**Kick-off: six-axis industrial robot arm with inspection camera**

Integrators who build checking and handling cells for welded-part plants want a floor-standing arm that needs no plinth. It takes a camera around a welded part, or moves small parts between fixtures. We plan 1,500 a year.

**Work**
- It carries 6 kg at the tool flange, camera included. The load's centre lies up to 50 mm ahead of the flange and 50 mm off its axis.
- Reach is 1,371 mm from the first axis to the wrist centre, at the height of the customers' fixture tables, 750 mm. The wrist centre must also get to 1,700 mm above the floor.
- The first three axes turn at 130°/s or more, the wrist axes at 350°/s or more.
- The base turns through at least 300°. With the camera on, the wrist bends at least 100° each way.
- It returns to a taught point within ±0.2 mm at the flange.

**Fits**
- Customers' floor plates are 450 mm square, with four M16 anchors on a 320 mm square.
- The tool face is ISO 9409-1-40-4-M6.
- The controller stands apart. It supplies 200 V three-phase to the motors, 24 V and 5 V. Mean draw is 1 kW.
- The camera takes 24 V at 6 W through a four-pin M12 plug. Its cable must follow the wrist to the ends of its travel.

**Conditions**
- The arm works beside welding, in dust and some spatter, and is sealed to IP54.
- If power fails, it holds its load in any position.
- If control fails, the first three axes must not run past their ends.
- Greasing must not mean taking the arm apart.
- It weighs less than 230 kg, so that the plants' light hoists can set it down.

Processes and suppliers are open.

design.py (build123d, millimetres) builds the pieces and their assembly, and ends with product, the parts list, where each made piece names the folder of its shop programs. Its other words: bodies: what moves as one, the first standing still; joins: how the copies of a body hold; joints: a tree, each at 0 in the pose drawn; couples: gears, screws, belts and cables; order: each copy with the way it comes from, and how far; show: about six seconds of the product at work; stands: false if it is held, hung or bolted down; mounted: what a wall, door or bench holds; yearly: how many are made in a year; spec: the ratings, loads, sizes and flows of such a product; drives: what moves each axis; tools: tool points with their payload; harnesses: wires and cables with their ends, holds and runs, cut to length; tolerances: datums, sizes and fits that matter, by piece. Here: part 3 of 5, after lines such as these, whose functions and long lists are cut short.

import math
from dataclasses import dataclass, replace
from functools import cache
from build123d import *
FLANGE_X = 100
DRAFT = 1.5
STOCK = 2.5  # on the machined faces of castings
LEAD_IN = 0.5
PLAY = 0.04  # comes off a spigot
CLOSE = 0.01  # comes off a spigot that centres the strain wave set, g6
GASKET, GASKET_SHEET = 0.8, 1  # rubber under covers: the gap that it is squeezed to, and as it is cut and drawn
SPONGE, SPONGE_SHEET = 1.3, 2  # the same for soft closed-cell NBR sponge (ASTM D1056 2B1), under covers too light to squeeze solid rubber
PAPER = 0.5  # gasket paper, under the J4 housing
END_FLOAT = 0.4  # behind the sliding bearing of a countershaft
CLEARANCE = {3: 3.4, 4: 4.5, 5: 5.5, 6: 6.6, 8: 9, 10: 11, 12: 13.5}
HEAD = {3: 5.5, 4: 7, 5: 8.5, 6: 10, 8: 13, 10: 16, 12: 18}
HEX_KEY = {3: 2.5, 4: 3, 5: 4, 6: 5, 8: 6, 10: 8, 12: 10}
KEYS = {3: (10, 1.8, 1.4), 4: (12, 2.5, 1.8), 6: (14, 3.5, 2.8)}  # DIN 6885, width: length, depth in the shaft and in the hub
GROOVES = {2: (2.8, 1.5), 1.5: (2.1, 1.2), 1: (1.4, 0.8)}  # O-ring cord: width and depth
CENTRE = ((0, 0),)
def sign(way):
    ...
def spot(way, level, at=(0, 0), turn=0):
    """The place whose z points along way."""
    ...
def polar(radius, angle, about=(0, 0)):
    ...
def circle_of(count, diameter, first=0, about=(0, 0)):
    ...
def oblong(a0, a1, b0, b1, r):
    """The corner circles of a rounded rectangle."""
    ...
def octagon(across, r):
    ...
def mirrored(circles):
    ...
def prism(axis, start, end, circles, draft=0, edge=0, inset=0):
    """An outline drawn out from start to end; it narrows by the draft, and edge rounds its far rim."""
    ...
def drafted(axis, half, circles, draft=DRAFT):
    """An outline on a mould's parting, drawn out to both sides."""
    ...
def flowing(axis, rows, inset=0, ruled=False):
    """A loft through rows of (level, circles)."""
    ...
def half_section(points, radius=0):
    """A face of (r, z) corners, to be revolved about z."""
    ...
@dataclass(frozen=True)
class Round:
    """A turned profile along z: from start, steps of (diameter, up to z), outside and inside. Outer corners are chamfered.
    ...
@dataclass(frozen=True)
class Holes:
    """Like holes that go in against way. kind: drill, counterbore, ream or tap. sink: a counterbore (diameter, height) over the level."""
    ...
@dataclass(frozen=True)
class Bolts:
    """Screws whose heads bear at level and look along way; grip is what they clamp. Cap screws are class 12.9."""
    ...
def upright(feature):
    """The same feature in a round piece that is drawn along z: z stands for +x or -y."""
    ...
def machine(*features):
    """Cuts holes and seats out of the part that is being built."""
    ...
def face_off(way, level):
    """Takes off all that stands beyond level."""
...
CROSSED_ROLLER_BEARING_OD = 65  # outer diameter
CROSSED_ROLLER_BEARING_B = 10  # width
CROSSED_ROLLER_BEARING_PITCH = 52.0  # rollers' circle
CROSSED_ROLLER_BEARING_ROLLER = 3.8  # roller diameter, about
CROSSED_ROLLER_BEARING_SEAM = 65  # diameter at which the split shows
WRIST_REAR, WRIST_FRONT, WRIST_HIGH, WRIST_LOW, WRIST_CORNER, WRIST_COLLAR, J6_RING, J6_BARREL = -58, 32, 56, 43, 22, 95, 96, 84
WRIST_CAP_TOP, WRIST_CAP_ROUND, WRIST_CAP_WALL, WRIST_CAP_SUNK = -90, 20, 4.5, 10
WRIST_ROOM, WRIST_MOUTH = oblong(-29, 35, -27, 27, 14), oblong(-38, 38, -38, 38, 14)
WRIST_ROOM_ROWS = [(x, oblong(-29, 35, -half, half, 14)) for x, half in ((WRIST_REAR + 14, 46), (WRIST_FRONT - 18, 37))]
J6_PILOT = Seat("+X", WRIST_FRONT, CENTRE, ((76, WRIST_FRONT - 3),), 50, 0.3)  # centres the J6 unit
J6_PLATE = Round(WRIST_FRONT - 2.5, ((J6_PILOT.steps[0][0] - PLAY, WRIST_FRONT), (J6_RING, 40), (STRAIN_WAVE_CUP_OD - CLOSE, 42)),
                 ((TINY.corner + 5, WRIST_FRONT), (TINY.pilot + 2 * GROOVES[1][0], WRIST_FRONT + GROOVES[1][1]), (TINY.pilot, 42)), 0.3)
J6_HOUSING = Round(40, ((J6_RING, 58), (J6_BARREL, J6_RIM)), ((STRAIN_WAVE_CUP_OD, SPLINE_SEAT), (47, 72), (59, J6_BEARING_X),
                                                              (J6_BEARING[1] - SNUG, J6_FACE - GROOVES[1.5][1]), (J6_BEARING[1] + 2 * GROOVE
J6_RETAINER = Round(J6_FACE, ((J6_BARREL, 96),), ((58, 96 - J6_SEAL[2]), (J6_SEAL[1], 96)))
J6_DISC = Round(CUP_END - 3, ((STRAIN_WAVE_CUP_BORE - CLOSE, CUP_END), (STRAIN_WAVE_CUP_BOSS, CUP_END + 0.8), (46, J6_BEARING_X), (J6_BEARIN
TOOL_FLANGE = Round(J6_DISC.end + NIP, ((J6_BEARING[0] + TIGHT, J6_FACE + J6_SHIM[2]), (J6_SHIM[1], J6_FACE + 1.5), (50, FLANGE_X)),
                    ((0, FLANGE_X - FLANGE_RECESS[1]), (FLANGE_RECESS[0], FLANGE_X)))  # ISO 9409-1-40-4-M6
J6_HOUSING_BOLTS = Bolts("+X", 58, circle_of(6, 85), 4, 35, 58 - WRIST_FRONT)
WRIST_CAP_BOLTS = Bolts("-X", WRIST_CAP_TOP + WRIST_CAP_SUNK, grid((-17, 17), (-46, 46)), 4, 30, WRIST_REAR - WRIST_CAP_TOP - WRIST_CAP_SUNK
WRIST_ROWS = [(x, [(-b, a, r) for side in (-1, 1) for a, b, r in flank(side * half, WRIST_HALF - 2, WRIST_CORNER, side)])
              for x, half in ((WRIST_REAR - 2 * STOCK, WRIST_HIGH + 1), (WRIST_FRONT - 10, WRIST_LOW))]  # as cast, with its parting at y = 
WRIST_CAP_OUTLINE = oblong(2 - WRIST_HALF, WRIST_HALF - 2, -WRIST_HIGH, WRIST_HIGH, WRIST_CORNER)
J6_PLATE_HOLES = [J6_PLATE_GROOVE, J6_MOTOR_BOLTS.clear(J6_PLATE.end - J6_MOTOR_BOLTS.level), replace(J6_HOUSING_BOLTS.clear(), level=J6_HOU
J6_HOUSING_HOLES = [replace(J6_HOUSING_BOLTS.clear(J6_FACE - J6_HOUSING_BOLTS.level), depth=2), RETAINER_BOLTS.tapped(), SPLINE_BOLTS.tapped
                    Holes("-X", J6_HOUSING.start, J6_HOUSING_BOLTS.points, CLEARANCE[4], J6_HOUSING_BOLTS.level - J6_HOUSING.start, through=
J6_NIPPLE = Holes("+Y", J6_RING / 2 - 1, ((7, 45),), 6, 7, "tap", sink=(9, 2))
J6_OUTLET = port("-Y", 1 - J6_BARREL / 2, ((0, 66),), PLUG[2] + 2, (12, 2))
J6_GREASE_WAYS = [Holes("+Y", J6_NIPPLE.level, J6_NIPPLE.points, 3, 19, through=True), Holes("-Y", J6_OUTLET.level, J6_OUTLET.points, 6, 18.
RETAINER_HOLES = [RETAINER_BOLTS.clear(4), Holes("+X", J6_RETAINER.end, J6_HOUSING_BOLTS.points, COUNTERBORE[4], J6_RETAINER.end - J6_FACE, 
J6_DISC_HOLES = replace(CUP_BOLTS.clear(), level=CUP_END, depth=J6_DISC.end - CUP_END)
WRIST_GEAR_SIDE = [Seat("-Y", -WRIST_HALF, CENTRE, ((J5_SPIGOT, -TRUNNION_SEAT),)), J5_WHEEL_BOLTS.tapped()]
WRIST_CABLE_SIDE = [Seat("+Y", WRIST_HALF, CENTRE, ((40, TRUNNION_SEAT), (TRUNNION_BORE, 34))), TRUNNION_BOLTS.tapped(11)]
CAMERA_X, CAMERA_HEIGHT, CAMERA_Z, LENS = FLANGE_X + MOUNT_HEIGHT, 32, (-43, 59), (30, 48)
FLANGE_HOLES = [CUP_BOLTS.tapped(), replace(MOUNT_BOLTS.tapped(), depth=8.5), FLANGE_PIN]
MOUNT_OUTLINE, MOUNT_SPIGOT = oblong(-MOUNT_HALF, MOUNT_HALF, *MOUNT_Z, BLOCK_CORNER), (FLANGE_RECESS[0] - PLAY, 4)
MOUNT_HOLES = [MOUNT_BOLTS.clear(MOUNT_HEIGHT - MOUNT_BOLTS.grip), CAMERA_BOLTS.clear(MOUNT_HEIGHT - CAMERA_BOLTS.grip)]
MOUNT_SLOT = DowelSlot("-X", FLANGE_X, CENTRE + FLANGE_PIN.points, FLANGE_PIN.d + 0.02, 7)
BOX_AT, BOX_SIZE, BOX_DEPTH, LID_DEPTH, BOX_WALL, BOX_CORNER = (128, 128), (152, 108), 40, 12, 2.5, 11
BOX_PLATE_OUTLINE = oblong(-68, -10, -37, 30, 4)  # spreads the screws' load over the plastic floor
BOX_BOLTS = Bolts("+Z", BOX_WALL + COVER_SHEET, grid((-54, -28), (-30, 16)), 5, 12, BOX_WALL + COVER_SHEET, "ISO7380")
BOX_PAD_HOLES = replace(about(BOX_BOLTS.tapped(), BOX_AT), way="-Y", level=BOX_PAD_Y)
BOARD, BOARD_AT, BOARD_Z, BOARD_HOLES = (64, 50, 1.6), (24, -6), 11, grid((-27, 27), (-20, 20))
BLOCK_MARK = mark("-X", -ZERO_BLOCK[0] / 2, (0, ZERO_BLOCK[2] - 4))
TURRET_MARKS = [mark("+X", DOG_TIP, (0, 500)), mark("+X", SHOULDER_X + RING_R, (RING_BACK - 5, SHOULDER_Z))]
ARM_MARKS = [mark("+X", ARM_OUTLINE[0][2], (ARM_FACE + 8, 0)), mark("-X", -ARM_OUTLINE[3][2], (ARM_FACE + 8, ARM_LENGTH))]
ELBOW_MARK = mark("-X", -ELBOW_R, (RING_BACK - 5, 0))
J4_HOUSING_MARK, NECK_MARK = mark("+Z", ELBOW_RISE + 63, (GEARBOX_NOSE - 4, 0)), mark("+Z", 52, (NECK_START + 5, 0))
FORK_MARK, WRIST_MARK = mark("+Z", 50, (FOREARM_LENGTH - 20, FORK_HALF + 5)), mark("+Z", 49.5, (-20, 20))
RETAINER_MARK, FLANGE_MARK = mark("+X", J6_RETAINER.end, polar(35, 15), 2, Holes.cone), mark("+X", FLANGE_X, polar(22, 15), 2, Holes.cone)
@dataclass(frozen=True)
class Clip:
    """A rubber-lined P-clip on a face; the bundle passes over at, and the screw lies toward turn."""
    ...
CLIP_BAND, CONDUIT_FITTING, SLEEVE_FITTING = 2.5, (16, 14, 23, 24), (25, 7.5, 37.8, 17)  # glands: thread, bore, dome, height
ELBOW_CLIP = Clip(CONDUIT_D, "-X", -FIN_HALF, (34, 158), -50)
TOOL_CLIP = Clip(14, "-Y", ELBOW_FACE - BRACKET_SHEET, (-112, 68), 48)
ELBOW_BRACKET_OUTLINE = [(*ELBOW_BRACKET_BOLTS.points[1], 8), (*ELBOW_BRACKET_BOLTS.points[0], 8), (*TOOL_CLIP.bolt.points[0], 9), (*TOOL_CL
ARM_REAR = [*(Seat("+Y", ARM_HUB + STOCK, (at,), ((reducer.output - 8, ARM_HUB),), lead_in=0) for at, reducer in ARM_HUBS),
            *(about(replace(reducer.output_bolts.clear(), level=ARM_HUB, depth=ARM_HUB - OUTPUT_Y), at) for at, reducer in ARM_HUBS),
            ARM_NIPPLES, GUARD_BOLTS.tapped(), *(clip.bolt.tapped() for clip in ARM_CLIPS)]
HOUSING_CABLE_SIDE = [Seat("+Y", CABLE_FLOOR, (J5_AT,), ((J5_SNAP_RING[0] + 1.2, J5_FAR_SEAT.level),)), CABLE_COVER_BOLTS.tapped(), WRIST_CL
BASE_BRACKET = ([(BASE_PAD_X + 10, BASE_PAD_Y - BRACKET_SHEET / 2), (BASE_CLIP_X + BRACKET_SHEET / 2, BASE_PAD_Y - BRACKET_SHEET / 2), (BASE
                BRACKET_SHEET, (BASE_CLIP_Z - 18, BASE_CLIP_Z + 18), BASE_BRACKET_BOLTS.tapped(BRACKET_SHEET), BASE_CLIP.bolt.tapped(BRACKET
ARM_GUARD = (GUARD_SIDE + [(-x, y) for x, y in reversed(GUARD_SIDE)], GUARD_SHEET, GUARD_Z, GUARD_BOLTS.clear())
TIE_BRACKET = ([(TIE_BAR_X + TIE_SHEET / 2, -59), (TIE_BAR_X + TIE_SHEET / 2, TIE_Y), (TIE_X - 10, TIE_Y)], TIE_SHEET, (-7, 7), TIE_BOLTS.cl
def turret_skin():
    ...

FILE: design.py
@cache
def turret_room():
    floor, r, output, bore = DRUM_FLOOR + STOCK, DRUM_R - TURRET_WALL, J1_OUTPUT / 2 - STOCK, SPINDLE_BORE / 2 - STOCK
    seat, pilot, motor = J2_REDUCER.od / 2 + 1 - STOCK, J2_REDUCER.pilot / 2 - STOCK, LARGE.pilot / 2 - STOCK
    with BuildPart() as leg:
        add(flowing("Z", LEG_ROOM_ROWS, TURRET_WALL))
        add([prism("Y", stop.floor - TURRET_WALL, ARM_FACE + 20, stop.area(56, 16, 10, 10)) for stop in J2_STOPS], mode=Mode.SUBTRACT)
        add(prism("Y", -60, -20, [(118, 535, 10), (222, 650, 10), (114, 690, 10)]))
        add(prism("Y", -70, 120, [(*J2_AT, RING_R + 4)]), mode=Mode.SUBTRACT)
        add(prism("Z", 460, 800, [(0, 0, DRUM_R + 5)]), mode=Mode.SUBTRACT)
    with BuildPart() as room:
        add(leg.solids().sort_by(SortBy.VOLUME)[-1])
        add(prism("Y", 40, 100, LEG_WINDOW))
        revolve(half_section([(0, 450), (output, 450), (output, J1_OUTPUT_Z - STOCK), (bore, J1_OUTPUT_Z - STOCK), (bore, floor), (r, floor),
                              (r, DRUM_TOP - 24), (DRUM_MOUTH, DRUM_TOP - 17), (DRUM_MOUTH, DRUM_TOP + 20), (0, DRUM_TOP + 20)], 3), Axis.Z)
        ring = half_section([(0, -60), (RING_RECESS + 1, -60), (RING_RECESS, J2_MOTOR_Y - STOCK), (motor, J2_MOTOR_Y - STOCK), (motor, J2_MOTOR_Y + 20), (RING_R - 8, J2_MOTOR_Y + 20),
                             (RING_R - 8, REDUCER_Y - 24), (pilot, REDUCER_Y - 24), (pilot, REDUCER_Y + STOCK), (seat, REDUCER_Y + STOCK), (seat, 110), (0, 110)], 2)
        add(Solid.revolve(ring, 360, Axis.Z).moved(spot("+Y", 0, J2_AT)))
    return room.part


def make_turret():
    with BuildPart() as turret:
        add(turret_skin())
        add(turret_room(), mode=Mode.SUBTRACT)
        face_off("-Z", DRUM_BOTTOM)
        add(prism("Y", RING_BACK, RING_BACK + 5, [(*J2_AT, RING_R + 3)]), mode=Mode.SUBTRACT)
        add(TURRET_SLOT.room(), mode=Mode.SUBTRACT)
        add(prism("Y", J2_MOTOR_Y, J2_MOTOR_Y - 5, J2_MOTOR_RECESS), mode=Mode.SUBTRACT)
        machine(*TURRET_FOOT, TURRET_SPOT_FACES, *TURRET_BACK, J2_MOTOR_MOUTH, J2_DRAIN, J2_MOTOR_BOLTS.tapped())
        machine(TURRET_COVER_BOLTS.tapped(), TURRET_NOSE_HOLE, TUNNEL, TURRET_GLAND, DOG_THREAD, *TURRET_MARKS)
    return turret.part


@cache
def lower_arm_skin():
    face = ARM_FACE - STOCK
    with BuildPart() as skin:
        add(prism("Y", ARM_PARTING, face, ARM_OUTLINE, DRAFT, 6, -1))
        add(prism("Y", ARM_PARTING, ARM_BACK, ARM_OUTLINE, DRAFT, 6, -1))
        for corners, depth in ARM_POCKETS + ARM_SIDE_POCKETS + [(mirrored(corners), depth) for corners, depth in ARM_SIDE_POCKETS]:
            add(prism("Y", face, ARM_FACE + depth, corners, 2, 3), mode=Mode.SUBTRACT)
    return skin.part


@cache
def lower_arm_room():
    with BuildPart() as room:
        for corners in ARM_BACK_POCKETS:
            add(prism("Y", ARM_BACK + 1, ARM_BACK - ARM_BACK_DEPTH, corners, 2, 4))
        for at, reducer in ARM_HUBS:
            add(prism("Y", ARM_BACK + 1, ARM_HUB + STOCK, [(*at, reducer.output / 2 + 20)], 12, 8))
    return room.part


def make_lower_arm():
    with BuildPart() as arm:
        add(lower_arm_skin())
        add(lower_arm_room(), mode=Mode.SUBTRACT)
        face_off("-Y", ARM_FACE)
        add([slot.room() for slot in ARM_SLOTS], mode=Mode.SUBTRACT)
        machine(*ARM_FRONT, *ARM_REAR, ARM_EARTH_SEAT, *ARM_MARKS)
    return arm.part


@cache
def elbow_housing_skin():
    rear, face = GEARBOX_REAR - STOCK, GEARBOX_FACE + STOCK
    with BuildPart() as skin:
        add(prism("Y", RING_BACK + STOCK, J3_MOTOR_Y - STOCK, [(0, 0, ELBOW_R)], 1, 2))
        add(prism("X", face, rear, GEARBOX_OUTLINE, DRAFT, 2))
        # webs under the gear case, pads for the box and the guide, fin for the harness, shelves and abutments of the J3 stops
        for y in (6, 58):
            add(prism("Y", y, y + 12, [(30, -60, 14), (GEARBOX_RIM - 9, -8, 8), (GEARBOX_RIM - 9, 70, 8), (40, 40, 8)]))
        add(prism("Y", -100, BOX_PAD_Y - STOCK, oblong(rear + 10, face - 3, BOX_AT[1] - 40, BOX_AT[1] + 26, 6), DRAFT))
        add(prism("Z", 160, TOP_PAD_Z + STOCK, oblong(rear + 6, face - 3, GUIDE_Y - 38, GUIDE_Y + 38, 6), DRAFT))
        add(prism("X", -FIN_HALF, FIN_HALF, [(30, 80, 4), (64, 80, 4), (64, 140, 4), (56, 160, 6), (32, 164, 6)]))
        for stop in J3_STOPS:
            add(prism("Y", stop.floor - 10, stop.floor, stop.area(0, 14, 12, 0)))
            add(prism("Y", stop.floor, RING_BACK - 1, stop.area(-J3_PAD[0], 14, 12, 0)))
    return skin.part


@cache
def elbow_housing_room():
    seat, pilot, motor = J3_REDUCER.od / 2 + 1 - STOCK, J3_REDUCER.pilot / 2 - STOCK, MEDIUM.pilot / 2 - STOCK
    ring = half_section([(0, -20), (motor, -20), (motor, J3_MOTOR_Y + 18), (pilot + 4, J3_MOTOR_Y + 18), (pilot + 4, REDUCER_Y - 24), (pilot, REDUCER_Y - 24),
                         (pilot, REDUCER_Y + STOCK), (seat, REDUCER_Y + STOCK), (seat, 110), (0, 110)], 1.5)
    with BuildPart() as room:
        add(Solid.revolve(ring, 360, Axis.Z).moved(spot("+Y", 0)))
        add(prism("X", GEARBOX_FACE + 20, GEARBOX_WALL, GEARBOX_OUTLINE, 0, 2, GEARBOX_LAND))
        add(prism("X", GEARBOX_REAR - 20, GEARBOX_FACE, [(*J4_MOTOR_AT, motor)]))
        add(prism("X", GEARBOX_WALL, GEARBOX_FACE + STOCK, TOP_PAD_RIB), mode=Mode.SUBTRACT)
    return room.part


def make_elbow_housing():
    with BuildPart() as housing:
        add(elbow_housing_skin())
        add(elbow_housing_room(), mode=Mode.SUBTRACT)
        face_off("+Y", RING_BACK)
        add(prism("X", GEARBOX_RIM, GEARBOX_RIM + 5, GEARBOX_OUTLINE, inset=-2), mode=Mode.SUBTRACT)
        face_off("-Y", BOX_PAD_Y)
        face_off("+Z", TOP_PAD_Z)
        add(prism("Y", J3_MOTOR_Y, J3_MOTOR_Y - 5, J3_MOTOR_RECESS), mode=Mode.SUBTRACT)
        add(prism("X", GEARBOX_REAR, GEARBOX_REAR - 5, J4_MOTOR_RECESS), mode=Mode.SUBTRACT)
        machine(*ELBOW_BACK, *ELBOW_SIDE, *ELBOW_FRONT, *ELBOW_DRAINS, J3_MOTOR_MOUTH, J4_MOTOR_MOUTH)
        machine(J4_MOTOR_THREADS, BOX_PAD_HOLES, TOP_PAD_HOLES, ELBOW_CLIP.bolt.tapped(2 * FIN_HALF), ELBOW_MARK)
    return housing.part


@cache
def j4_housing_skin():
    with BuildPart() as skin:
        add(prism("X", GEARBOX_FACE - STOCK, GEARBOX_LID, GEARBOX_OUTLINE, DRAFT, 1.5))
        add(flowing("X", [(GEARBOX_LID - 1, [(*J4_AT, 70), (*J4_COUNTER_AT, 40)]), (GEARBOX_NOSE + STOCK, [(*J4_AT, 62), (*polar(30, J4_COUNTER_ANGLE, J4_AT), 38)])], ruled=True))
    return skin.part


@cache
def j4_housing_room():
    with BuildPart() as room:
        add(prism("X", GEARBOX_FACE - 10, GEARBOX_NOSE + STOCK, [(*J4_AT, 30)]))
        for at in circle_of(7, 102, J4_COUNTER_ANGLE + 180 / 7, J4_AT):
            add(prism("X", GEARBOX_FACE - 4, 150, [(*at, 10.5)], 3, 4))
    return room.part

def make_j4_housing():
    with BuildPart() as housing:
        add(j4_housing_skin())
        add(j4_housing_room(), mode=Mode.SUBTRACT)
        face_off("-X", GEARBOX_FACE)
        face_off("+X", GEARBOX_NOSE)
        add(J4_HOUSING_SLOT.room(), mode=Mode.SUBTRACT)
        machine(*J4_HOUSING_REAR, *J4_HOUSING_FRONT, J4_NIPPLE, J4_HOUSING_MARK)
    return housing.part


@cache
def forearm_neck_skin():
    with BuildPart() as skin:
        add(flowing("X", NECK_ROWS))
        add(prism("Y", SIDE_FACE + 18, SIDE_FACE - 2, NECK_PAD, 15))
        add(drafted("Z", 70, oblong(NECK_START - STOCK - 1, NECK_END + STOCK + 1, SIDE_FACE - 0.5, 100, 2)), mode=Mode.INTERSECT)
    return skin.part


@cache
def forearm_neck_room():
    with BuildPart() as room:
        add(flowing("X", [(x, [(y, z, max(r - NECK_WALL, 1)) for y, z, r in corners]) for x, corners in NECK_ROWS]))
        face_off("-X", NECK_BOLTS.level + STOCK)
        face_off("+X", NECK_END - NECK_FLANGE)
        add(prism("X", NECK_START - 10, 220, [(0, 0, NECK_CORE / 2)]))
        add(prism("X", 310, NECK_END + 10, NECK_OPENING))
        add(prism("X", NECK_END - NECK_FLANGE, TIE_BAR_X, oblong(-60, -31, -35, 35, 1)), mode=Mode.SUBTRACT)
        add(prism("Z", -FORE_HALF, FORE_HALF, NECK_BEAD), mode=Mode.SUBTRACT)
    return room.part


def make_forearm_neck():
    with BuildPart() as neck:
        add(forearm_neck_skin())
        add(forearm_neck_room(), mode=Mode.SUBTRACT)
        face_off("-X", NECK_START)
        face_off("+X", NECK_END)
        add(prism("X", NECK_BOLTS.level, NECK_BOLTS.level + 5, [(0, 0, NECK_SPOT_FACE / 2)]), mode=Mode.SUBTRACT)
        machine(*NECK_REAR, NECK_GROOVE, *NECK_FRONT, NECK_SIDE, TIE_THREADS, NECK_MARK)
    return neck.part


@cache
def wrist_housing_skin():
    with BuildPart() as skin:
        add(prism("Y", GEAR_FACE - STOCK - 2, CABLE_FACE + STOCK + 2, [FORE_OUTLINE[0], *flank(FORE_END + 0.6, FORE_HALF, 35, 1), FORE_OUTLINE[3]], FORE_TAPER))
        add(drafted("Z", 70, oblong(NECK_END - STOCK - 1, FORE_END + 10, GEAR_FACE - STOCK - 1, CABLE_FACE + STOCK + 1, 2)), mode=Mode.INTERSECT)
        # the gap of the fork widens from the parting
        add(drafted("Z", 70, oblong(FORK_ROOT + 1, FORE_END + 20, -FORK_HALF, FORK_HALF, 5), -1), mode=Mode.SUBTRACT)
    return skin.part


@cache
def wrist_housing_room():
    with BuildPart() as room:
        add(prism("Y", GEAR_FACE - 4, GEAR_FLOOR, GEAR_ROOM, 1, 2))
        add(prism("Y", CABLE_FACE + 4, CABLE_FLOOR, CABLE_ROOM, 2, 3))
        add(prism("Y", CABLE_FACE + 10, J5_MOTOR_Y + STOCK, MOTOR_ROOM))
        add(prism("X", NECK_END - 10, NECK_END + 20, HOUSING_MOUTH))
        for y, z in FOREARM_BOLTS.points:
            add(prism("X", NECK_END, FORK_ROOT, [(y, z, FOREARM_RIB)]), mode=Mode.SUBTRACT)
    return room.part


def make_wrist_housing():
    with BuildPart() as housing:
        add(wrist_housing_skin())
        add(wrist_housing_room(), mode=Mode.SUBTRACT)
        face_off("-X", NECK_END)
        face_off("-Y", GEAR_FACE)
        face_off("+Y", CABLE_FACE)
        add(prism("Y", J5_MOTOR_Y, J5_MOTOR_Y + 5, [(*J5_MOTOR_AT, J5_SPOT_FACE / 2)]), mode=Mode.SUBTRACT)
        add(prism("Y", J5_MOTOR_Y, J5_MOTOR_Y - GROOVES[1.5][1], J5_MOTOR_REBATE), mode=Mode.SUBTRACT)
        add([prism("Z", -FORE_HALF, FORE_HALF, ROOT_FACE), HOUSING_SLOT.room()], mode=Mode.SUBTRACT)
        machine(*HOUSING_GEAR_SIDE, J5_FAR_SEAT, *HOUSING_CABLE_SIDE, *HOUSING_REAR, *HOUSING_DEEP_HOLES, FORK_MARK)
    return housing.part


@cache
def side_cover_skin():
    with BuildPart() as skin:
        add(prism("Y", GEAR_FACE + STOCK, SIDE_FACE, SIDE_OUTLINE, DRAFT, 2))
        add(prism("Y", SIDE_FACE, SIDE_FACE + 1, PLATE_RECESS, 30), mode=Mode.SUBTRACT)
    return skin.part


def make_side_cover():
    with BuildPart() as cover:
        add(side_cover_skin())
        face_off("+Y", GEAR_FACE)
        add(SIDE_COVER_SLOT.room(), mode=Mode.SUBTRACT)
        machine(*SIDE_COVER_INSIDE, SIDE_BOLTS.clear(4.5), SIDE_PLUGS, VENT_HOLE)
    return cover.part


@cache
def wrist_body_skin():
    with BuildPart() as skin:
        add(flowing("X", WRIST_ROWS, ruled=True))
        fillet(skin.edges().group_by(Axis.X)[-1], 4)
        collar = half_section([(0, WRIST_FRONT - 19), (WRIST_COLLAR / 2, WRIST_FRONT - 17), (WRIST_COLLAR / 2, WRIST_FRONT + 10), (0, WRIST_FRONT + 10)], 3)
        add(Solid.revolve(collar, 360, Axis.Z).moved(spot("+X", 0)))
        add(drafted("Y", 60, oblong(WRIST_REAR - STOCK - 1, WRIST_FRONT + STOCK + 1, -60, 60, 2)), mode=Mode.INTERSECT)
        for side in (-1, 1):
            add(prism("Y", side * 40, side * (WRIST_HALF + STOCK), [(0, 0, 27)], 5))
    return skin.part


@cache
def wrist_body_room():
    with BuildPart() as room:
        add(prism("X", WRIST_REAR - 10, WRIST_FRONT + 10, WRIST_ROOM))
        add(flowing("X", WRIST_ROOM_ROWS, 0.5, True))
        add(prism("X", WRIST_REAR - 10, -26, WRIST_MOUTH, 0, 2))
    return room.part


def make_wrist_body():
    with BuildPart() as body:
        add(wrist_body_skin())
        add(wrist_body_room(), mode=Mode.SUBTRACT)
        face_off("-X", WRIST_REAR)
        face_off("+X", WRIST_FRONT)
        face_off("-Y", -WRIST_HALF)
        face_off("+Y", WRIST_HALF)
        machine(*WRIST_GEAR_SIDE, *WRIST_CABLE_SIDE, J6_PILOT, J6_HOUSING_BOLTS.tapped(), WRIST_CAP_BOLTS.tapped(), WRIST_MARK)
    return body.part


def wrist_cap_skin():
    return prism("X", WRIST_REAR - GASKET + STOCK, WRIST_CAP_TOP, WRIST_CAP_OUTLINE, DRAFT, WRIST_CAP_ROUND)


def wrist_cap_room():
    with BuildPart() as room:
        add(prism("X", WRIST_REAR + STOCK, WRIST_CAP_TOP + WRIST_CAP_WALL, WRIST_CAP_OUTLINE, DRAFT, WRIST_CAP_ROUND - WRIST_CAP_WALL, WRIST_CAP_WALL))
        for y, z in WRIST_CAP_BOLTS.points:
            add(prism("X", WRIST_CAP_TOP, WRIST_REAR + 2 * STOCK, [(y, z, 7.5), (y, math.copysign(WRIST_HIGH, z), 7.5)], DRAFT), mode=Mode.SUBTRACT)
    return room.part


def make_wrist_cap():
    with BuildPart() as cap:
        add(wrist_cap_skin())
        add(wrist_cap_room(), mode=Mode.SUBTRACT)
        face_off("+X", WRIST_REAR - GASKET)
        machine(WRIST_CAP_BOLTS.clear(WRIST_CAP_SUNK))
    return cap.part


# ================================================================ Gears and turned pieces

def keyed_gear(blank, gear, key):
    with BuildPart() as wheel:
        revolve(blank.section(), Axis.Z)
        add(gear.gaps(), mode=Mode.SUBTRACT)
        add(key.way(blank.start, blank.end), mode=Mode.SUBTRACT)
    return wheel.part


def pinion_shaft(blank, gear, key):
    with BuildPart() as shaft:
        revolve(blank.section(), Axis.Z)
        add(gear.gaps(), mode=Mode.SUBTRACT)
        add(key.seat(), mode=Mode.SUBTRACT)
    return shaft.part


def make_centre_gear():
    with BuildPart() as gear:
        revolve(J1_HUB.section(), Axis.Z)
        machine(J1_GEAR_BOLTS.clear())
        add(J1_WHEEL.gaps(), mode=Mode.SUBTRACT)
    return gear.part


def make_j1_idler():
    with BuildPart() as gear:
        revolve(IDLER_BLANK.section(), Axis.Z)
        add(J1_IDLER.gaps(), mode=Mode.SUBTRACT)
    return gear.part


def make_j1_pinion():
    return keyed_gear(J1_PINION_BLANK, J1_PINION, LARGE.key)


@cache
def make_motor_pinion():
    return keyed_gear(MOTOR_PINION_BLANK, MOTOR_PINION, MEDIUM.key)


def make_j4_first_wheel():
    return keyed_gear(J4_FIRST_BLANK, J4_FIRST, J4_FIRST_KEY)


def make_j4_output_wheel():
    return keyed_gear(J4_WHEEL_BLANK, J4_WHEEL, J4_KEY)


def make_j5_first_wheel():
    return keyed_gear(J5_FIRST_BLANK, J5_FIRST, J5_KEY)


def make_j5_second_wheel():
    return keyed_gear(J5_SECOND_BLANK, J5_SECOND, J5_KEY)


def make_j4_countershaft():
    return pinion_shaft(J4_COUNTERSHAFT, J4_PINION, J4_FIRST_KEY)


@cache
def make_j5_countershaft():
    return pinion_shaft(J5_COUNTERSHAFT, J5_PINION, J5_KEY)


def make_j5_output_wheel():
    with BuildPart() as wheel:
        revolve(J5_WHEEL_BLANK.section(), Axis.Z)
        machine(J5_WHEEL_HOLES)
        add(J5_WHEEL.gaps(), mode=Mode.SUBTRACT)
    return wheel.part


def turned(blank, *holes):
    with BuildPart() as piece:
        revolve(blank.section(), Axis.Z)
        machine(*map(upright, holes))
    return piece.part


def make_j1_spindle():
    with BuildPart() as spindle:
        revolve(J1_SPINDLE.section(), Axis.Z)
        with BuildSketch(Plane.XY.offset(J1_BEARING_Z)):
            Circle(J1_BEARING[0])
            Circle(J1_CLIP_GROOVE[0] / 2, mode=Mode.SUBTRACT)
        extrude(amount=-J1_CLIP_GROOVE[1], mode=Mode.SUBTRACT)
    return spindle.part


def make_j4_spindle():
    with BuildPart() as spindle:
        revolve(J4_SPINDLE.section(), Axis.Z)
        add([J4_KEY.seat(), prism("X", -TAB_FLOOR, -J4_NUT[0] / 2, TAB_SLOT)], mode=Mode.SUBTRACT)
        machine(upright(NECK_BOLTS.tapped()))
    return spindle.part


def make_j4_spacer():
    return turned(J4_SPACER)


def make_j4_outer_spacer():
    return turned(J4_OUTER_SPACER)


def make_stop_post():
    return turned(STOP_POST_BLANK)


def make_trunnion():
    return turned(TRUNNION, TRUNNION_BOLTS.clear(), SADDLE_BOLT.tapped())


def make_j6_motor_plate():
    return turned(J6_PLATE, *J6_PLATE_HOLES)


def make_j6_housing():
    with BuildPart() as housing:
        add(turned(J6_HOUSING, *J6_HOUSING_HOLES))
        machine(J6_NIPPLE, J6_OUTLET, *J6_GREASE_WAYS)
    return housing.part


def make_j6_retainer():
    return turned(J6_RETAINER, *RETAINER_HOLES, RETAINER_MARK)


def make_j6_clamp_disc():
    return turned(J6_DISC, J6_DISC_HOLES)


def make_tool_flange():
    return turned(TOOL_FLANGE, *FLANGE_HOLES, FLANGE_MARK)


# ================================================================ Milled and sawn pieces

def block_outline(size):
    return oblong(-size[0] / 2, size[0] / 2, -size[1] / 2, size[1] / 2, BLOCK_CORNER)


def make_stop_block():
    with BuildPart() as block:
        add(prism("Z", 0, STOP_BLOCK[2], block_outline(STOP_BLOCK)))
        machine(*STOP_BLOCK_HOLES)
    return block.part


def make_zero_block():
    with BuildPart() as block:
        add(prism("Z", 0, ZERO_BLOCK[2], block_outline(ZERO_BLOCK)))
        machine(ZERO_BLOCK_HOLES, BLOCK_MARK)
    return block.part


def make_guide_post():
    """A slit clamp on a foot; the screw across the slit grips the guide tube."""
    with BuildPart() as post:
        add(prism("X", POST_X - POST_FOOT[0] / 2, POST_BORE.level, POST_OUTLINE))
        with Locations((POST_X, GUIDE_Y, POST_TOP)):
            Box(POST_FOOT[0], POST_SLIT, 2 * (POST_TOP - GUIDE_Z), mode=Mode.SUBTRACT)
        machine(POST_BORE, POST_BOLTS.clear(), POST_CLAMP_BOLT.clear(), POST_CLAMP_THREAD)
    return post.part


def make_guide_tube():
    with BuildPart() as tube:
        with BuildSketch():
            Circle(GUIDE_TUBE[0] / 2)
            Circle(GUIDE_TUBE[0] / 2 - GUIDE_TUBE[1], mode=Mode.SUBTRACT)
        extrude(amount=GUIDE_X[1] - GUIDE_X[0])
    return tube.part


def make_camera_mount():
    with BuildPart() as mount:
        add(prism("X", FLANGE_X, CAMERA_X, MOUNT_OUTLINE))
        add(prism("X", FLANGE_X, FLANGE_X - MOUNT_SPIGOT[1], [(0, 0, MOUNT_SPIGOT[0] / 2)]))  # ISO 9409-1-40-4-M6
        chamfer(mount.edges().group_by(Axis.X)[0], LEAD_IN)
        add(MOUNT_SLOT.room(), mode=Mode.SUBTRACT)
        machine(*MOUNT_HOLES)
    return mount.part


# ================================================================ Sheet and gaskets

def plate(axis, level, thickness, circles, *holes, windows=()):
    with BuildPart() as sheet:
        add(prism(axis, level, level + thickness, circles))
        for window in windows:
            add(prism(axis, level, level + thickness, window), mode=Mode.SUBTRACT)
        machine(*holes)
    return sheet.part


def make_connector_panel():
    (w, h), half = PANEL_CUTOUT, BATTERY_BOX / 2 + 0.5
    windows = [oblong(y - w / 2, y + w / 2, z - h / 2, z + h / 2, 2) for y, z in PANEL_SOCKETS]
    windows += [oblong(BATTERY_AT[0] - half, BATTERY_AT[0] + half, BATTERY_AT[1] - half, BATTERY_AT[1] + half, 6), [(*FUSE_AT, FUSE_THREAD[0] / 2 + 0.25)]]
    return plate("X", PANEL_X, -PANEL_SHEET, PANEL_OUTLINE, PANEL_BOLTS.clear(), *PANEL_THREADS, windows=windows)


def make_panel_gasket():
    return plate("X", PANEL_SEAT, -GASKET_SHEET, PANEL_OUTLINE, PANEL_BOLTS.clear(), windows=[PANEL_WINDOW])


def make_turret_cover():
    return plate("Z", TURRET_COVER_TOP, -TURRET_COVER_SHEET, [(0, 0, TURRET_COVER_R)], TURRET_COVER_BOLTS.clear(), SLEEVE_GLAND)


def make_turret_gasket():
    return plate("Z", DRUM_TOP, TURRET_GASKET_SHEET, [(0, 0, TURRET_COVER_R)], TURRET_COVER_BOLTS.clear(), windows=[[(0, 0, DRUM_MOUTH)]])


def make_gear_cover_gasket():
    return plate("Z", CASE_TOP, GASKET_SHEET, COVER_OUTLINE, COVER_BOLTS.clear(), windows=[COVER_OPENING])


def make_j4_gasket():
    dowels = Holes("+X", GEARBOX_FACE, GEARBOX_DOWELS, CLEARANCE[4], PAPER, through=True)
    return plate("X", GEARBOX_RIM, PAPER, GEARBOX_OUTLINE, GEARBOX_BOLTS.clear(), dowels, windows=[[(y, z, r - GEARBOX_LAND) for y, z, r in GEARBOX_OUTLINE]])


def make_box_plate():
    return plate("Z", BOX_WALL, COVER_SHEET, BOX_PLATE_OUTLINE, BOX_BOLTS.clear())


def clamp_ring(reducer):
    rim, window = reducer.ring
    return plate("Y", ARM_HUB, CLAMP_RING, rim, reducer.output_bolts.clear(), windows=[window])

def make_j2_clamp_ring():
    return clamp_ring(J2_REDUCER)


def make_j3_clamp_ring():
    return clamp_ring(J3_REDUCER)


def make_j4_retainer():
    bore, outside, thickness = J4_RETAINER
    return plate("X", J4_RETAINER_BOLTS.level, thickness, [(*J4_AT, outside / 2)], J4_RETAINER_BOLTS.clear(), windows=[[(*J4_AT, bore / 2)]])


def make_cable_cover():
    return plate("Y", CABLE_FACE + SPONGE, COVER_SHEET, CABLE_COVER_OUTLINE, CABLE_COVER_BOLTS.clear())


def make_cable_cover_gasket():
    window = [(NECK_END + 35, -12, 20), (*J5_AT, COIL_R), (NECK_END + 35, 12, 20)]
    return plate("Y", CABLE_FACE, SPONGE_SHEET, CABLE_COVER_OUTLINE, CABLE_COVER_BOLTS.clear(), windows=[window])


def make_wrist_cap_gasket():
    return plate("X", WRIST_REAR, -GASKET_SHEET, WRIST_CAP_OUTLINE, WRIST_CAP_BOLTS.clear(), windows=[WRIST_MOUTH])


def make_elbow_bracket():
    return plate("Y", ELBOW_FACE, -BRACKET_SHEET, ELBOW_BRACKET_OUTLINE, ELBOW_BRACKET_BOLTS.clear(), TOOL_CLIP.bolt.tapped(BRACKET_SHEET))


def folded(corners, thickness, span, *holes):
    """A strip along z whose middle line runs through corners (x, y); each bend has an inner radius of one thickness."""
    with BuildPart() as strip:
        with BuildSketch(Plane.XY.offset(span[0])):
            with BuildLine():
                FilletPolyline(*corners, radius=1.5 * thickness)
            trace(line_width=thickness)
        extrude(amount=span[1] - span[0], dir=(0, 0, 1))
        machine(*holes)
    return strip.part


def make_base_bracket():
    return folded(*BASE_BRACKET)


def make_arm_guard():
    return folded(*ARM_GUARD)


def make_tie_bracket():
    return folded(*TIE_BRACKET)


# ================================================================ Mouldings

def cap_body(motor, wall=0):
    """An encoder cap stands on z = 0; with wall, the room in it."""
    shoulder, corners = motor.cap - 12, octagon(motor.side, motor.side / 4)
    with BuildPart() as body:
        add(prism("Z", 0, shoulder - wall, corners, 1, 4 - wall, wall))
        add(prism("Z", shoulder - 6, motor.cap - wall, octagon(motor.side - 10, motor.side / 3), 8, 4 - wall, wall))
        if motor is MEDIUM:
            add(prism("Z", motor.cap - 6, motor.cap + CAP_SHIELD_RISE - wall, CAP_SHIELD, 8, inset=wall))
        else:
            add(prism("Z", 0, shoulder - 5 - wall, CAP_HOOD, 1, 4 - wall, wall))
    return body.part


def cap_bolts(motor):
    return [Bolts(way, sign(way) * motor.side / 2, ((0, CAP_SPIGOT / 2),), 3, 8, CAP_WALL + 0.3, "ISO7380") for way in ("+Y", "-Y")]


def encoder_cap(motor):
    with BuildPart() as cap:
        add(cap_body(motor))
        add(cap_body(motor, CAP_WALL), mode=Mode.SUBTRACT)
        machine(*(bolts.clear() for bolts in cap_bolts(motor)))
    return cap.part


@cache
def make_large_cap():
    return encoder_cap(LARGE)


@cache
def make_medium_cap():
    return encoder_cap(MEDIUM)


def sleeve_arch(side, row):
    """Points of the cloth's outside from the upper seam round to the lower one; row counts along SLEEVE_ROWS."""
    k, f = int(row), row % 1
    near = [SLEEVE_ROWS[min(max(k + n, 0), len(SLEEVE_ROWS) - 1)] for n in (-1, 0, 1, 2)]
    x0, z0, x1, z1, half = (b + f * (c - a + f * (2 * a - 5 * b + 4 * c - d + f * (3 * (b - c) + d - a))) / 2 for a, b, c, d in zip(*near))
    points = []
    for across, out in (polar(1, angle) for angle in range(0, 181, 4)):
        here = complex(x0 + x1, z0 + z1) / 2 + complex(x0 - x1, z0 - z1) * across / 2
        for start, end, width, depth in FRONT_FOLDS if side < 0 else BACK_FOLDS:
            fold = complex(*end) - complex(*start)
            off = (here - complex(*start)) * abs(fold) / fold
            out *= 1 - depth * math.exp(-(off.imag / width) ** 2 - (max(-off.real, off.real - abs(fold), 0) / FOLD_FADE) ** 2)
        points.append(Vector(here.real, side * half * out, here.imag))
    return points


@cache
def sleeve_nets(side):
    """The arches of a panel's outside, and of its inside."""
    counts = [round((math.dist(a[:2], b[:2]) + math.dist(a[2:4], b[2:4])) / 6) for a, b in zip(SLEEVE_ROWS, SLEEVE_ROWS[1:])]
    outer, inner = [sleeve_arch(side, k + n / count) for k, count in enumerate(counts + [1]) for n in range(count)], []
    for before, arch, after in zip(outer[:1] + outer, outer, outer[1:] + outer[-1:]):
        square = (arch[-1] - arch[0]).cross(Vector(0, side, 0))
        tangents = [Vector(0, side, 0), *(b - a for a, b in zip(arch, arch[2:])), Vector(0, -side, 0)]
        normals = [tangent.cross(b - a).normalized() for tangent, a, b in zip(tangents, before, after)]
        inward = [tangent.cross(square).normalized() for tangent in tangents]
        inner.append([here + way * SLEEVE_CLOTH / abs(way.dot(normal)) for here, way, normal in zip(arch, inward, normals)])
    return outer, inner


def between_nets(*nets):
    """The solid between two smooth faces, each through a net of points."""
    first, second = (Face.make_surface_from_array_of_points(net, 0.25, min_deg=3) for net in nets)
    return Solid(Shell([first, second, *map(Face.make_surface_from_curves, first.edges(), second.edges())])).fix()


def sleeve_half(side):
    """The panel on that side of y = 0; its seam allowance is turned in, and not drawn"""
    with BuildPart() as panel:
        add(between_nets(*sleeve_nets(side)))
    return panel.part


def make_sleeve_front():
    return sleeve_half(-1)


def make_sleeve_back():
    return sleeve_half(1)


def make_camera_board():
    with BuildPart() as board:
        with BuildSketch():
            Rectangle(*BOARD[:2])
            with Locations(*BOARD_HOLES):
                Circle(1.6, mode=Mode.SUBTRACT)
        extrude(amount=BOARD[2])
    return board.part


# ================================================================ Bought parts

@cache
def screw(standard, d, length):
    head, high = {"ISO4762": (HEAD.get(d), d), "ISO7380": (1.9 * d if d < 6 else 1.75 * d, 0.55 * d), "TAPPING": (5.6, 2.2)}[standard]
    crown = [(head / 2, 0.9 * high), (head / 2 - 0.1 * high, high)] if standard == "ISO4762" else [(head / 2, 0.2 * high), (0.4 * head, 0.7 * high), (0.25 * head, high)]
    with BuildPart() as part:
        revolve(half_section([(0, -length), (d / 2 - 0.3, -length), (d / 2, 0.3 - length), (d / 2, 0), (head / 2, 0), *crown, (0, high)]), Axis.Z)
        with BuildSketch(Plane.XY.offset(high)):
            RegularPolygon((HEX_KEY[d] if standard == "ISO4762" else 0.62 * d) / 2, 6, major_radius=False)
        extrude(amount=-0.55 * high, mode=Mode.SUBTRACT)
    return part.part


@cache
def ring(bore, outside, width):
    with BuildPart() as part:
        revolve(Round(0, ((outside, width),), ((bore, width),), min(0.3, width / 10)).section(), Axis.Z)
    return part.part


def inner_ring(size):
    bore, outside, width = size
    return ring(bore, bore + 0.32 * (outside - bore), width)


@cache
def outer_ring(size):
    """With its balls and shields, which stand back from the faces."""
    bore, outside, width = size
    r0, r1, r2 = (bore + 0.32 * (outside - bore)) / 2 + 0.05, (outside - 0.32 * (outside - bore)) / 2, outside / 2
    half = [(r0, 0.4), (r1, 0.4), (r1, 0), (r2 - 0.3, 0), (r2, 0.3)]
    with BuildPart() as part:
        revolve(half_section(half + [(r, width - z) for r, z in reversed(half)]), Axis.Z)
    return part.part


def snap_ring_bearing(size, snap_ring):
    """An outer ring with its locating snap ring."""
    across, start, end = snap_ring
    with BuildPart() as part:
        add(outer_ring(size))
        revolve(Round(start, ((across, end),), ((size[1] - 1, end),), 0).section(), Axis.Z)
    return part.part


def end_cap(d, high):
    """The closed side lies on z = 0."""
    return turned(Round(-high, ((d, 0),), ((d - 4, -2), (0, 0))))


@cache
def lip_seal(size):
    """The air side lies on z = 0."""
    r, room, width = size[0] / 2, (size[1] - size[0]) / 2, size[2]
    case = [(0.93, 0), (1, 0.1), (1, 0.9), (0.93, 1), (0.76, 1), (0.72, 0.28)]
    lip = [(0.3, 0.28), (0.3, 0.56), (0.4, 0.66), (0.36, 0.88), (0.23, 0.95), (0, 0.72), (0.2, 0.28), (0.22, 0)]
    with BuildPart() as seal:
        revolve(half_section([(r + a * room, b * width) for a, b in case] + [(r + a * width, b * width) for a, b in lip]), Axis.Z)
    return seal.part


@cache
def o_ring(bore, cord=2):
    with BuildPart() as part:
        Torus((bore + cord) / 2, cord / 2)
    return part.part


def face_ring(seat):
    return seat.ring_place * o_ring(seat.bore, seat.cord)


def groove(pilot, z):
    """Corners of an O-ring groove in a pilot, in rising order."""
    r, floor, low, high = (pilot - PLAY) / 2, pilot / 2 - GROOVES[2][1], z - GROOVES[2][0] / 2, z + GROOVES[2][0] / 2
    return [(r, low), (floor, low), (floor, high), (r, high)]


@cache
def parallel_key(width):
    with BuildPart() as key:
        with BuildSketch():
            SlotOverall(KEYS[width][0], width)
        extrude(amount=width)
    return key.part


def servo_threads(motor):
    if motor.cap:
        return [replace(bolts.tapped(), points=((0, -motor.length - CAP_SPIGOT / 2),)) for bolts in cap_bolts(motor)]
    return [Holes("+Z", 0, motor.bolt_points(), motor.screw, motor.flange, "tap", True)]


def shaft_thread(motor):
    return Holes("+Z", motor.tip, CENTRE, motor.end_screw, 2 * motor.end_screw + 4, "tap")


@cache
def servo_case(motor):
    pilot, face = motor.pilot - (CLOSE if motor is TINY else PLAY), motor.body / 2
    with BuildPart() as case:
        with BuildSketch():
            Rectangle(motor.side, motor.side)
            Circle(motor.corner / 2, mode=Mode.INTERSECT)
        extrude(amount=-motor.flange)
        add(prism("Z", 0, -motor.length, octagon(motor.body, motor.side / 16), inset=1))
        for start, end in ((0, -motor.flange - motor.side / 6), (-0.58 * motor.length, -motor.length)):
            add(prism("Z", start, end, octagon(motor.body, motor.side / 16)))
        revolve(half_section([(0, 0), (pilot / 2, 0), *(groove(motor.pilot, PILOT_RING_Z) if motor.cap else []), (pilot / 2, motor.pilot_height - 0.3),
                              (pilot / 2 - 0.3, motor.pilot_height), (0, motor.pilot_height)]), Axis.Z)
        if motor.cap:
            add(prism("Z", -motor.length, -motor.length - CAP_SPIGOT, octagon(motor.side, motor.side / 4), inset=CAP_WALL + 0.3))
            machine(Holes("+Z", 0, motor.bolt_points(), CLEARANCE[motor.screw], motor.flange, through=True))
        if motor is MEDIUM:
            flutes = [polar(b, a + 90, polar(face, a)) for a in range(45, 360, 90) for b in CASE_FLUTES]
            add([prism("Z", -motor.flange - 8, -motor.length, [(*at, 2.2)]) for at in flutes], mode=Mode.SUBTRACT)
        if motor in (LARGE, SHORT):
            for z, r in zip(LARGE_SOCKETS, (13, 8)):
                add(prism("X", face, face + SOCKET_HEIGHT, [(0, z - motor.length, r)]))
        if z := BLOCK_SOCKET_Z.get(motor):
            add(prism("X", face - 8, face + BLOCK_SOCKET, oblong(-BLOCK_SOCKET_GAP, BLOCK_SOCKET_GAP, z - 6, z + 6, 1)))
        add(prism("Z", -motor.flange - 2, 6 - motor.length, [(0, 0, face - 4)]), mode=Mode.SUBTRACT)
        Hole(motor.shaft / 2 + 2.05)
        machine(*servo_threads(motor))
    return case.part


def stack_top(motor):
    return -motor.flange - 4 - motor.side / 6


@cache
def servo_stator(motor):
    top, heads = stack_top(motor), motor.side / 7
    levels = (top - motor.stack, top, top + heads)
    with BuildPart() as stator:
        revolve(Round(levels[0] - heads, tuple(zip((motor.body - 11, motor.body - 8, motor.body - 11), levels)),
                      tuple(zip((motor.rotor + 3, motor.rotor + 1, motor.rotor + 3), levels))).section(), Axis.Z)
    return stator.part


@cache
def servo_rotor(motor):
    top, journal = stack_top(motor), motor.shaft + 4
    with BuildPart() as rotor:
        revolve(Round(-motor.length - 14, ((journal, top - motor.stack), (motor.rotor, top), (journal, motor.shoulder), (motor.shaft, motor.tip)), edge=0.3).section(), Axis.Z)
        if motor.key:
            add(motor.key.seat(), mode=Mode.SUBTRACT)
        machine(shaft_thread(motor))
    return rotor.part


@cache
def servo_brake(motor):
    back, d = 6 - motor.length, motor.body - 10
    with BuildPart() as brake:  # coil, friction disc, end plate
        steps = tuple((size * d, back + high * motor.side) for size, high in ((1, 0.2), (0.8, 0.24), (1, 0.28)))
        revolve(Round(back, steps, ((motor.shaft + 4.2, steps[-1][1]),)).section(), Axis.Z)
    return brake.part


@cache
def servo_encoder(motor):
    back = -motor.length - (CAP_SPIGOT if motor.cap else 0)
    with BuildPart() as encoder:
        revolve(Round(back - motor.encoder[1], ((motor.encoder[0] - 6, back - 4), (motor.encoder[0], back)), ((0, -motor.length - 15), (motor.shaft + 4.2, back))).section(), Axis.Z)
    return encoder.part


@cache
def angle_socket(d):
    with BuildPart() as socket:
        add(prism("Z", 0, ANGLE_SOCKET_RISE + d / 2 + 1, [(0, 0, d / 2 + 1)], edge=3))
        add(prism("X", 0, ANGLE_SOCKET_NOSE, [(0, ANGLE_SOCKET_RISE, d / 2 - 0.5)]))
    return socket.part


def along_y(points):
    return Solid.revolve(half_section(points), 360, Axis.Z).moved(spot("+Y", 0))


def reducer_case(reducer):
    bore, pilot, nose, top = reducer.output / 2 + 0.3, (reducer.pilot - PLAY) / 2, REDUCER_Y - REDUCER_NOSE, REDUCER_Y + REDUCER_FLANGE
    with BuildPart() as case:
        add(along_y([(bore, nose), (pilot - 1, nose), (pilot, nose + 1), *groove(reducer.pilot, CASE_RING_Y), (pilot, REDUCER_Y), (reducer.od / 2, REDUCER_Y),
                     (reducer.od / 2, top), (bore + 8, top), (bore + 8, RING_BACK), (bore, RING_BACK)]))
        machine(reducer.case_bolts.clear())
    return case.part


def reducer_carrier(reducer):
    r, bore, nose = (reducer.output - PLAY) / 2, reducer.sun / 2 + 1, REDUCER_Y - REDUCER_NOSE + 1
    with BuildPart() as carrier:
        add(along_y([(bore, nose), (r, nose), (r, OUTPUT_Y - LEAD_IN), (r - LEAD_IN, OUTPUT_Y), (r / 2, OUTPUT_Y), (r / 2, SUN_END), (bore, SUN_END)]))
        machine(reducer.output_bolts.tapped(), dowel_hole(reducer.output_bolts), reducer.face_groove)
    return carrier.part


def reducer_input(reducer, motor, motor_y):
    end, hub = SUN_END - motor_y, REDUCER_Y - REDUCER_NOSE - 2 - motor_y
    with BuildPart() as sun:
        revolve(Round(motor.shoulder, ((motor.shaft + 12, hub), (reducer.sun, end)), ((motor.shaft, motor.tip + 1), (CLEARANCE[motor.end_screw], end))).section(), Axis.Z)
        add(motor.key.way(motor.shoulder, motor.tip + 1), mode=Mode.SUBTRACT)
    return sun.part


def j1_reducer_case():
    bore, pilot, neck, nose, top = J1_OUTPUT / 2 + 0.3, (J1_PILOT - PLAY) / 2, (J1_NECK - PLAY) / 2, J1_INPUT_Z + 2, J1_SEAT + J1_FLANGE
    with BuildPart() as case:
        revolve(half_section([(bore, nose), (pilot - 1, nose), (pilot, nose + 1), *groove(J1_PILOT, J1_RING_Z), (pilot, J1_SEAT), (J1_OD / 2, J1_SEAT), (J1_OD / 2, top),
                              (neck, top), *groove(J1_NECK, J1_NECK_RING_Z), (neck, COVER_TOP - 1), (neck - 1, COVER_TOP), (bore, COVER_TOP)]), Axis.Z)
        machine(J1_CASE_BOLTS.clear(), J1_CASE_PORT)
    return case.part


def j1_reducer_carrier():
    bores = ((108, J1_INPUT_Z + 16), (J1_HOLLOW + 2, SPINDLE_FIT_Z), (J1_HOLLOW, SPINDLE_COLLAR[1]), (SPINDLE_COLLAR[0] + 1, J1_OUTPUT_Z))
    with BuildPart() as carrier:
        revolve(Round(J1_INPUT_Z, ((J1_OUTPUT - PLAY, J1_OUTPUT_Z),), bores).section(), Axis.Z)
        machine(TURRET_BOLTS.tapped(), dowel_hole(TURRET_BOLTS), J1_OUTPUT_GROOVE)
    return carrier.part


def j1_reducer_input():
    """Its spigot enters the bore that holds the centre gear's bearings."""
    top = J1_INPUT_Z + 15
    with BuildPart() as sun:
        revolve(Round(J1_SHOULDER + END_FLOAT, ((J1_HUB.inside[1][0] - CLOSE, J1_HUB.end), (106, top)), ((70, top),)).section(), Axis.Z)
        machine(J1_GEAR_BOLTS.tapped())
    return sun.part


def make_strain_wave_cup_circular_spline():
    with BuildPart() as ring:
        Cylinder(STRAIN_WAVE_CUP_OD / 2, STRAIN_WAVE_CUP_W, align=(Align.CENTER, Align.CENTER, Align.MIN))
        chamfer(ring.edges().filter_by(GeomType.CIRCLE), 0.01 * STRAIN_WAVE_CUP_OD)
        Hole(0.501 * STRAIN_WAVE_CUP_PD)  # the fine teeth (0.2 to 1 mm high) are drawn as smooth faces
        with PolarLocations(STRAIN_WAVE_CUP_PCD / 2, STRAIN_WAVE_CUP_N):
            Hole(STRAIN_WAVE_CUP_HOLE / 2)
    return ring.part


def make_strain_wave_cup_flexspline():
    r, t = 0.4965 * STRAIN_WAVE_CUP_PD, 0.012 * STRAIN_WAVE_CUP_PD  # outside radius and wall of the cup
    low, b = STRAIN_WAVE_CUP_P + STRAIN_WAVE_CUP_W - STRAIN_WAVE_CUP_L, STRAIN_WAVE_CUP_BOSS / 2
    with BuildPart() as cup:
        with BuildSketch(Plane.XZ):
            with BuildLine():
                Polyline((0, low), (b, low), (b, low + t / 2), (r - 4 * t, low + t / 2), (r - t / 2, low + 4 * t), (r - t / 2, -t), (r, 0), (r, STRAIN_WAVE_CUP_W),
                         (r - 1.5 * t, STRAIN_WAVE_CUP_W), (r - 1.5 * t, -t), (r - 1.5 * t, low + 4.5 * t), (r - 4.5 * t, low + 1.5 * t), (b, low + 1.5 * t), (b, low + 7 * t), (0, low + 7 * t), close=True)
            make_face()
        revolve(axis=Axis.Z)
        Hole(STRAIN_WAVE_CUP_BORE / 2)
        with PolarLocations(STRAIN_WAVE_CUP_BPCD / 2, STRAIN_WAVE_CUP_BN):
            Hole(STRAIN_WAVE_CUP_BHOLE / 2)
    return cup.part


def make_strain_wave_cup_wave_generator():
    ball, mid = 0.07 * STRAIN_WAVE_CUP_PD, 0.41 * STRAIN_WAVE_CUP_PD  # balls of the thin bearing and their circle; its ellipse (a few tenths) isn't drawn
    up = (Align.CENTER, Align.CENTER, Align.MAX)
    with BuildPart() as plug:
        with Locations((0, 0, STRAIN_WAVE_CUP_W - 0.3)):
            Cylinder(0.475 * STRAIN_WAVE_CUP_PD, STRAIN_WAVE_CUP_W - 0.3, align=up)
        with BuildSketch(Plane.XY.offset(STRAIN_WAVE_CUP_W)):  # gap between the races, where the balls show
            Circle(mid + 0.4 * ball)
            Circle(mid - 0.4 * ball, mode=Mode.SUBTRACT)
        extrude(amount=-STRAIN_WAVE_CUP_W / 2, mode=Mode.SUBTRACT)
        with Locations((0, 0, STRAIN_WAVE_CUP_W / 2)):
            with PolarLocations(mid, 23):
                Sphere(ball / 2)
        with Locations((0, 0, STRAIN_WAVE_CUP_W + STRAIN_WAVE_CUP_P)):
            Cylinder(STRAIN_WAVE_CUP_HUB / 2, STRAIN_WAVE_CUP_W + STRAIN_WAVE_CUP_P, align=up)
            Hole(STRAIN_WAVE_CUP_SHAFT / 2)
            if STRAIN_WAVE_CUP_KEY:
                with Locations((0, STRAIN_WAVE_CUP_SHAFT / 4 + STRAIN_WAVE_CUP_KH / 2, 0)):
                    Box(STRAIN_WAVE_CUP_KEY, STRAIN_WAVE_CUP_SHAFT / 2 + STRAIN_WAVE_CUP_KH, 3 * (STRAIN_WAVE_CUP_W + STRAIN_WAVE_CUP_P), mode=Mode.SUBTRACT)
        with Locations(Location((0, -STRAIN_WAVE_CUP_HUB / 4, STRAIN_WAVE_CUP_W + STRAIN_WAVE_CUP_P / 2), (90, 0, 0)), Location((STRAIN_WAVE_CUP_HUB / 4, 0, STRAIN_WAVE_CUP_W + STRAIN_WAVE_CUP_P / 2), (0, 90, 0))):
            Cylinder(STRAIN_WAVE_CUP_SET / 2, STRAIN_WAVE_CUP_HUB / 2, mode=Mode.SUBTRACT)
    return plug.part


def make_crossed_roller_bearing_outer_ring():
    p, h, c = CROSSED_ROLLER_BEARING_PITCH / 2, CROSSED_ROLLER_BEARING_ROLLER * 0.707, CROSSED_ROLLER_BEARING_B / 2
    with BuildPart() as ring:
        with BuildSketch(Plane.XZ):
            with BuildLine():  # the V is the rollers' track
                Polyline((p + 0.25, 0), (CROSSED_ROLLER_BEARING_OD / 2, 0), (CROSSED_ROLLER_BEARING_OD / 2, CROSSED_ROLLER_BEARING_B), (p + 0.25, CROSSED_ROLLER_BEARING_B), (p + 0.25, c + h), (p + 0.25 + h, c), (p + 0.25, c - h), close=True)
            make_face()
        revolve(axis=Axis.Z)
        chamfer(ring.edges().filter_by(GeomType.CIRCLE).group_by(SortBy.RADIUS)[-1], CROSSED_ROLLER_BEARING_B * 0.05)
        with BuildSketch(Plane.XZ):
            with Locations((CROSSED_ROLLER_BEARING_SEAM / 2, c)):
                Rectangle(0.8, CROSSED_ROLLER_BEARING_B * 0.04)
        revolve(axis=Axis.Z, mode=Mode.SUBTRACT)
    return ring.part


def make_crossed_roller_bearing_inner_ring():
    p, h, c = CROSSED_ROLLER_BEARING_PITCH / 2, CROSSED_ROLLER_BEARING_ROLLER * 0.707, CROSSED_ROLLER_BEARING_B / 2
    with BuildPart() as ring:
        with BuildSketch(Plane.XZ):
            with BuildLine():  # the row of crossed rollers is drawn as one ridge on this ring
                Polyline((CROSSED_ROLLER_BEARING_D / 2, 0), (p - 0.25, 0), (p - 0.25, c - h), (p, c - h), (p + h, c), (p, c + h), (p - 0.25, c + h), (p - 0.25, CROSSED_ROLLER_BEARING_B), (CROSSED_ROLLER_BEARING_D / 2, CROSSED_ROLLER_BEARING_B), close=True)
            make_face()
        revolve(axis=Axis.Z)
        chamfer(ring.edges().filter_by(GeomType.CIRCLE).group_by(SortBy.RADIUS)[0], CROSSED_ROLLER_BEARING_B * 0.05)
        with BuildSketch(Plane.XZ):
            with Locations((CROSSED_ROLLER_BEARING_SEAM / 2, c)):
                Rectangle(0.8, CROSSED_ROLLER_BEARING_B * 0.04)
        revolve(axis=Axis.Z, mode=Mode.SUBTRACT)
    return ring.part


@cache
def grub(d, length):
    with BuildPart() as part:
        revolve(Round(-length, ((d, 0),), edge=0.3).section(), Axis.Z)
        with BuildSketch():
            RegularPolygon(d / 4, 6, major_radius=False)
        extrude(amount=-0.45 * length, mode=Mode.SUBTRACT)
    return part.part


def locknut():
    bore, outside, width = J4_NUT
    with BuildPart() as nut:
        revolve(Round(0, ((outside, width - 2), (56, width)), ((bore, width),)).section(), Axis.Z)
        with PolarLocations(outside / 2, 4):
            Box(5, 6, 2 * width, mode=Mode.SUBTRACT)
    return nut.part


def tab_washer():
    rim, over, thick = J4_WASHER
    with BuildPart() as washer:
        with BuildSketch():
            Circle(rim / 2)
            with PolarLocations(over / 2 - 4, 13, 180):
                Rectangle(8, J4_TAB[0] - 0.4)
            Circle(J4_NUT[0] / 2 + 0.1, mode=Mode.SUBTRACT)
            with Locations((-J4_TAB[1] - 2, 0)):
                Rectangle(4, J4_TAB[0])
        extrude(amount=thick)  # one tooth is bent into a slot of the nut after tightening
    return washer.part


def circlip():
    with BuildPart() as clip:
        with BuildSketch():
            Circle(J1_CLIP[0] / 2)
            Circle(J1_CLIP_GROOVE[0] / 2, mode=Mode.SUBTRACT)
            Rectangle(50, 6, align=(Align.MIN, Align.CENTER), mode=Mode.SUBTRACT)
        extrude(amount=-J1_CLIP[1])
    return clip.part


@cache
def grease_nipple():
    with BuildPart() as nipple:
        revolve(half_section([(0, -5.5), (3, -5.5), (3, 3), (2.2, 4), (2.2, 6), (3.2, 7.5), (2.4, 10), (0, 10)]), Axis.Z)
        with BuildSketch():
            RegularPolygon(3.5, 6, major_radius=False)
        extrude(amount=3)
    return nipple.part


@cache
def gland(thread, bore, dome, high):
    with BuildPart() as part:
        add(prism("Z", 0, -9, [(0, 0, thread / 2)]))
        add(prism("Z", 4, high, [(0, 0, dome / 2)], edge=3))
        with BuildSketch():
            RegularPolygon(thread / 2 + 2, 6, major_radius=False)
        extrude(amount=4)
        Hole(bore / 2)
    return part.part


@cache
def conduit_gland(fitting, cable):
    """The dome grips the conduit, and a seal under it the cable."""
    with BuildPart() as part:
        add(gland(*fitting))
        revolve(Round(-9, ((fitting[1] + 1, 2),), ((fitting[1] - 3, -2), (cable + 0.2, 2)), 0).section(), Axis.Z)
    return part.part


@cache
def panel_nut(thread, across, high):
    with BuildPart() as nut:
        with BuildSketch():
            RegularPolygon(across / 2, 6, major_radius=False)
            Circle(thread / 2, mode=Mode.SUBTRACT)
        extrude(amount=-high)
    return nut.part


def fuse_holder():
    return turned(Round(-FUSE_TAIL, ((10, -10), (FUSE_THREAD[0], 0), (15, 3), (13, 11))))


@cache
def p_clip(d):
    r = d / 2 + CLIP_BAND
    with BuildPart() as clip:
        add(prism("Y", -6, 6, [(0, r, r)]))
        add(prism("Z", 0, 2, oblong(-1, d / 2 + 13, -6, 6, 0.5)))
        add(prism("Y", -6, 6, [(0, r, d / 2)]), mode=Mode.SUBTRACT)
        machine(Clip(d, "+Z", 0, (0, 0)).bolt.clear())
    return clip.part


@cache
def end_bush():
    d, wall = GUIDE_TUBE
    return turned(Round(-8, ((d + 3, 2),), ((d + 0.2, 0), (d - 2 * wall - 1, 2))))


@cache
def stop_buffer(pin, sleeve):
    return turned(Round(0, (sleeve,), ((pin[0] + PLAY, sleeve[1]),), 1))
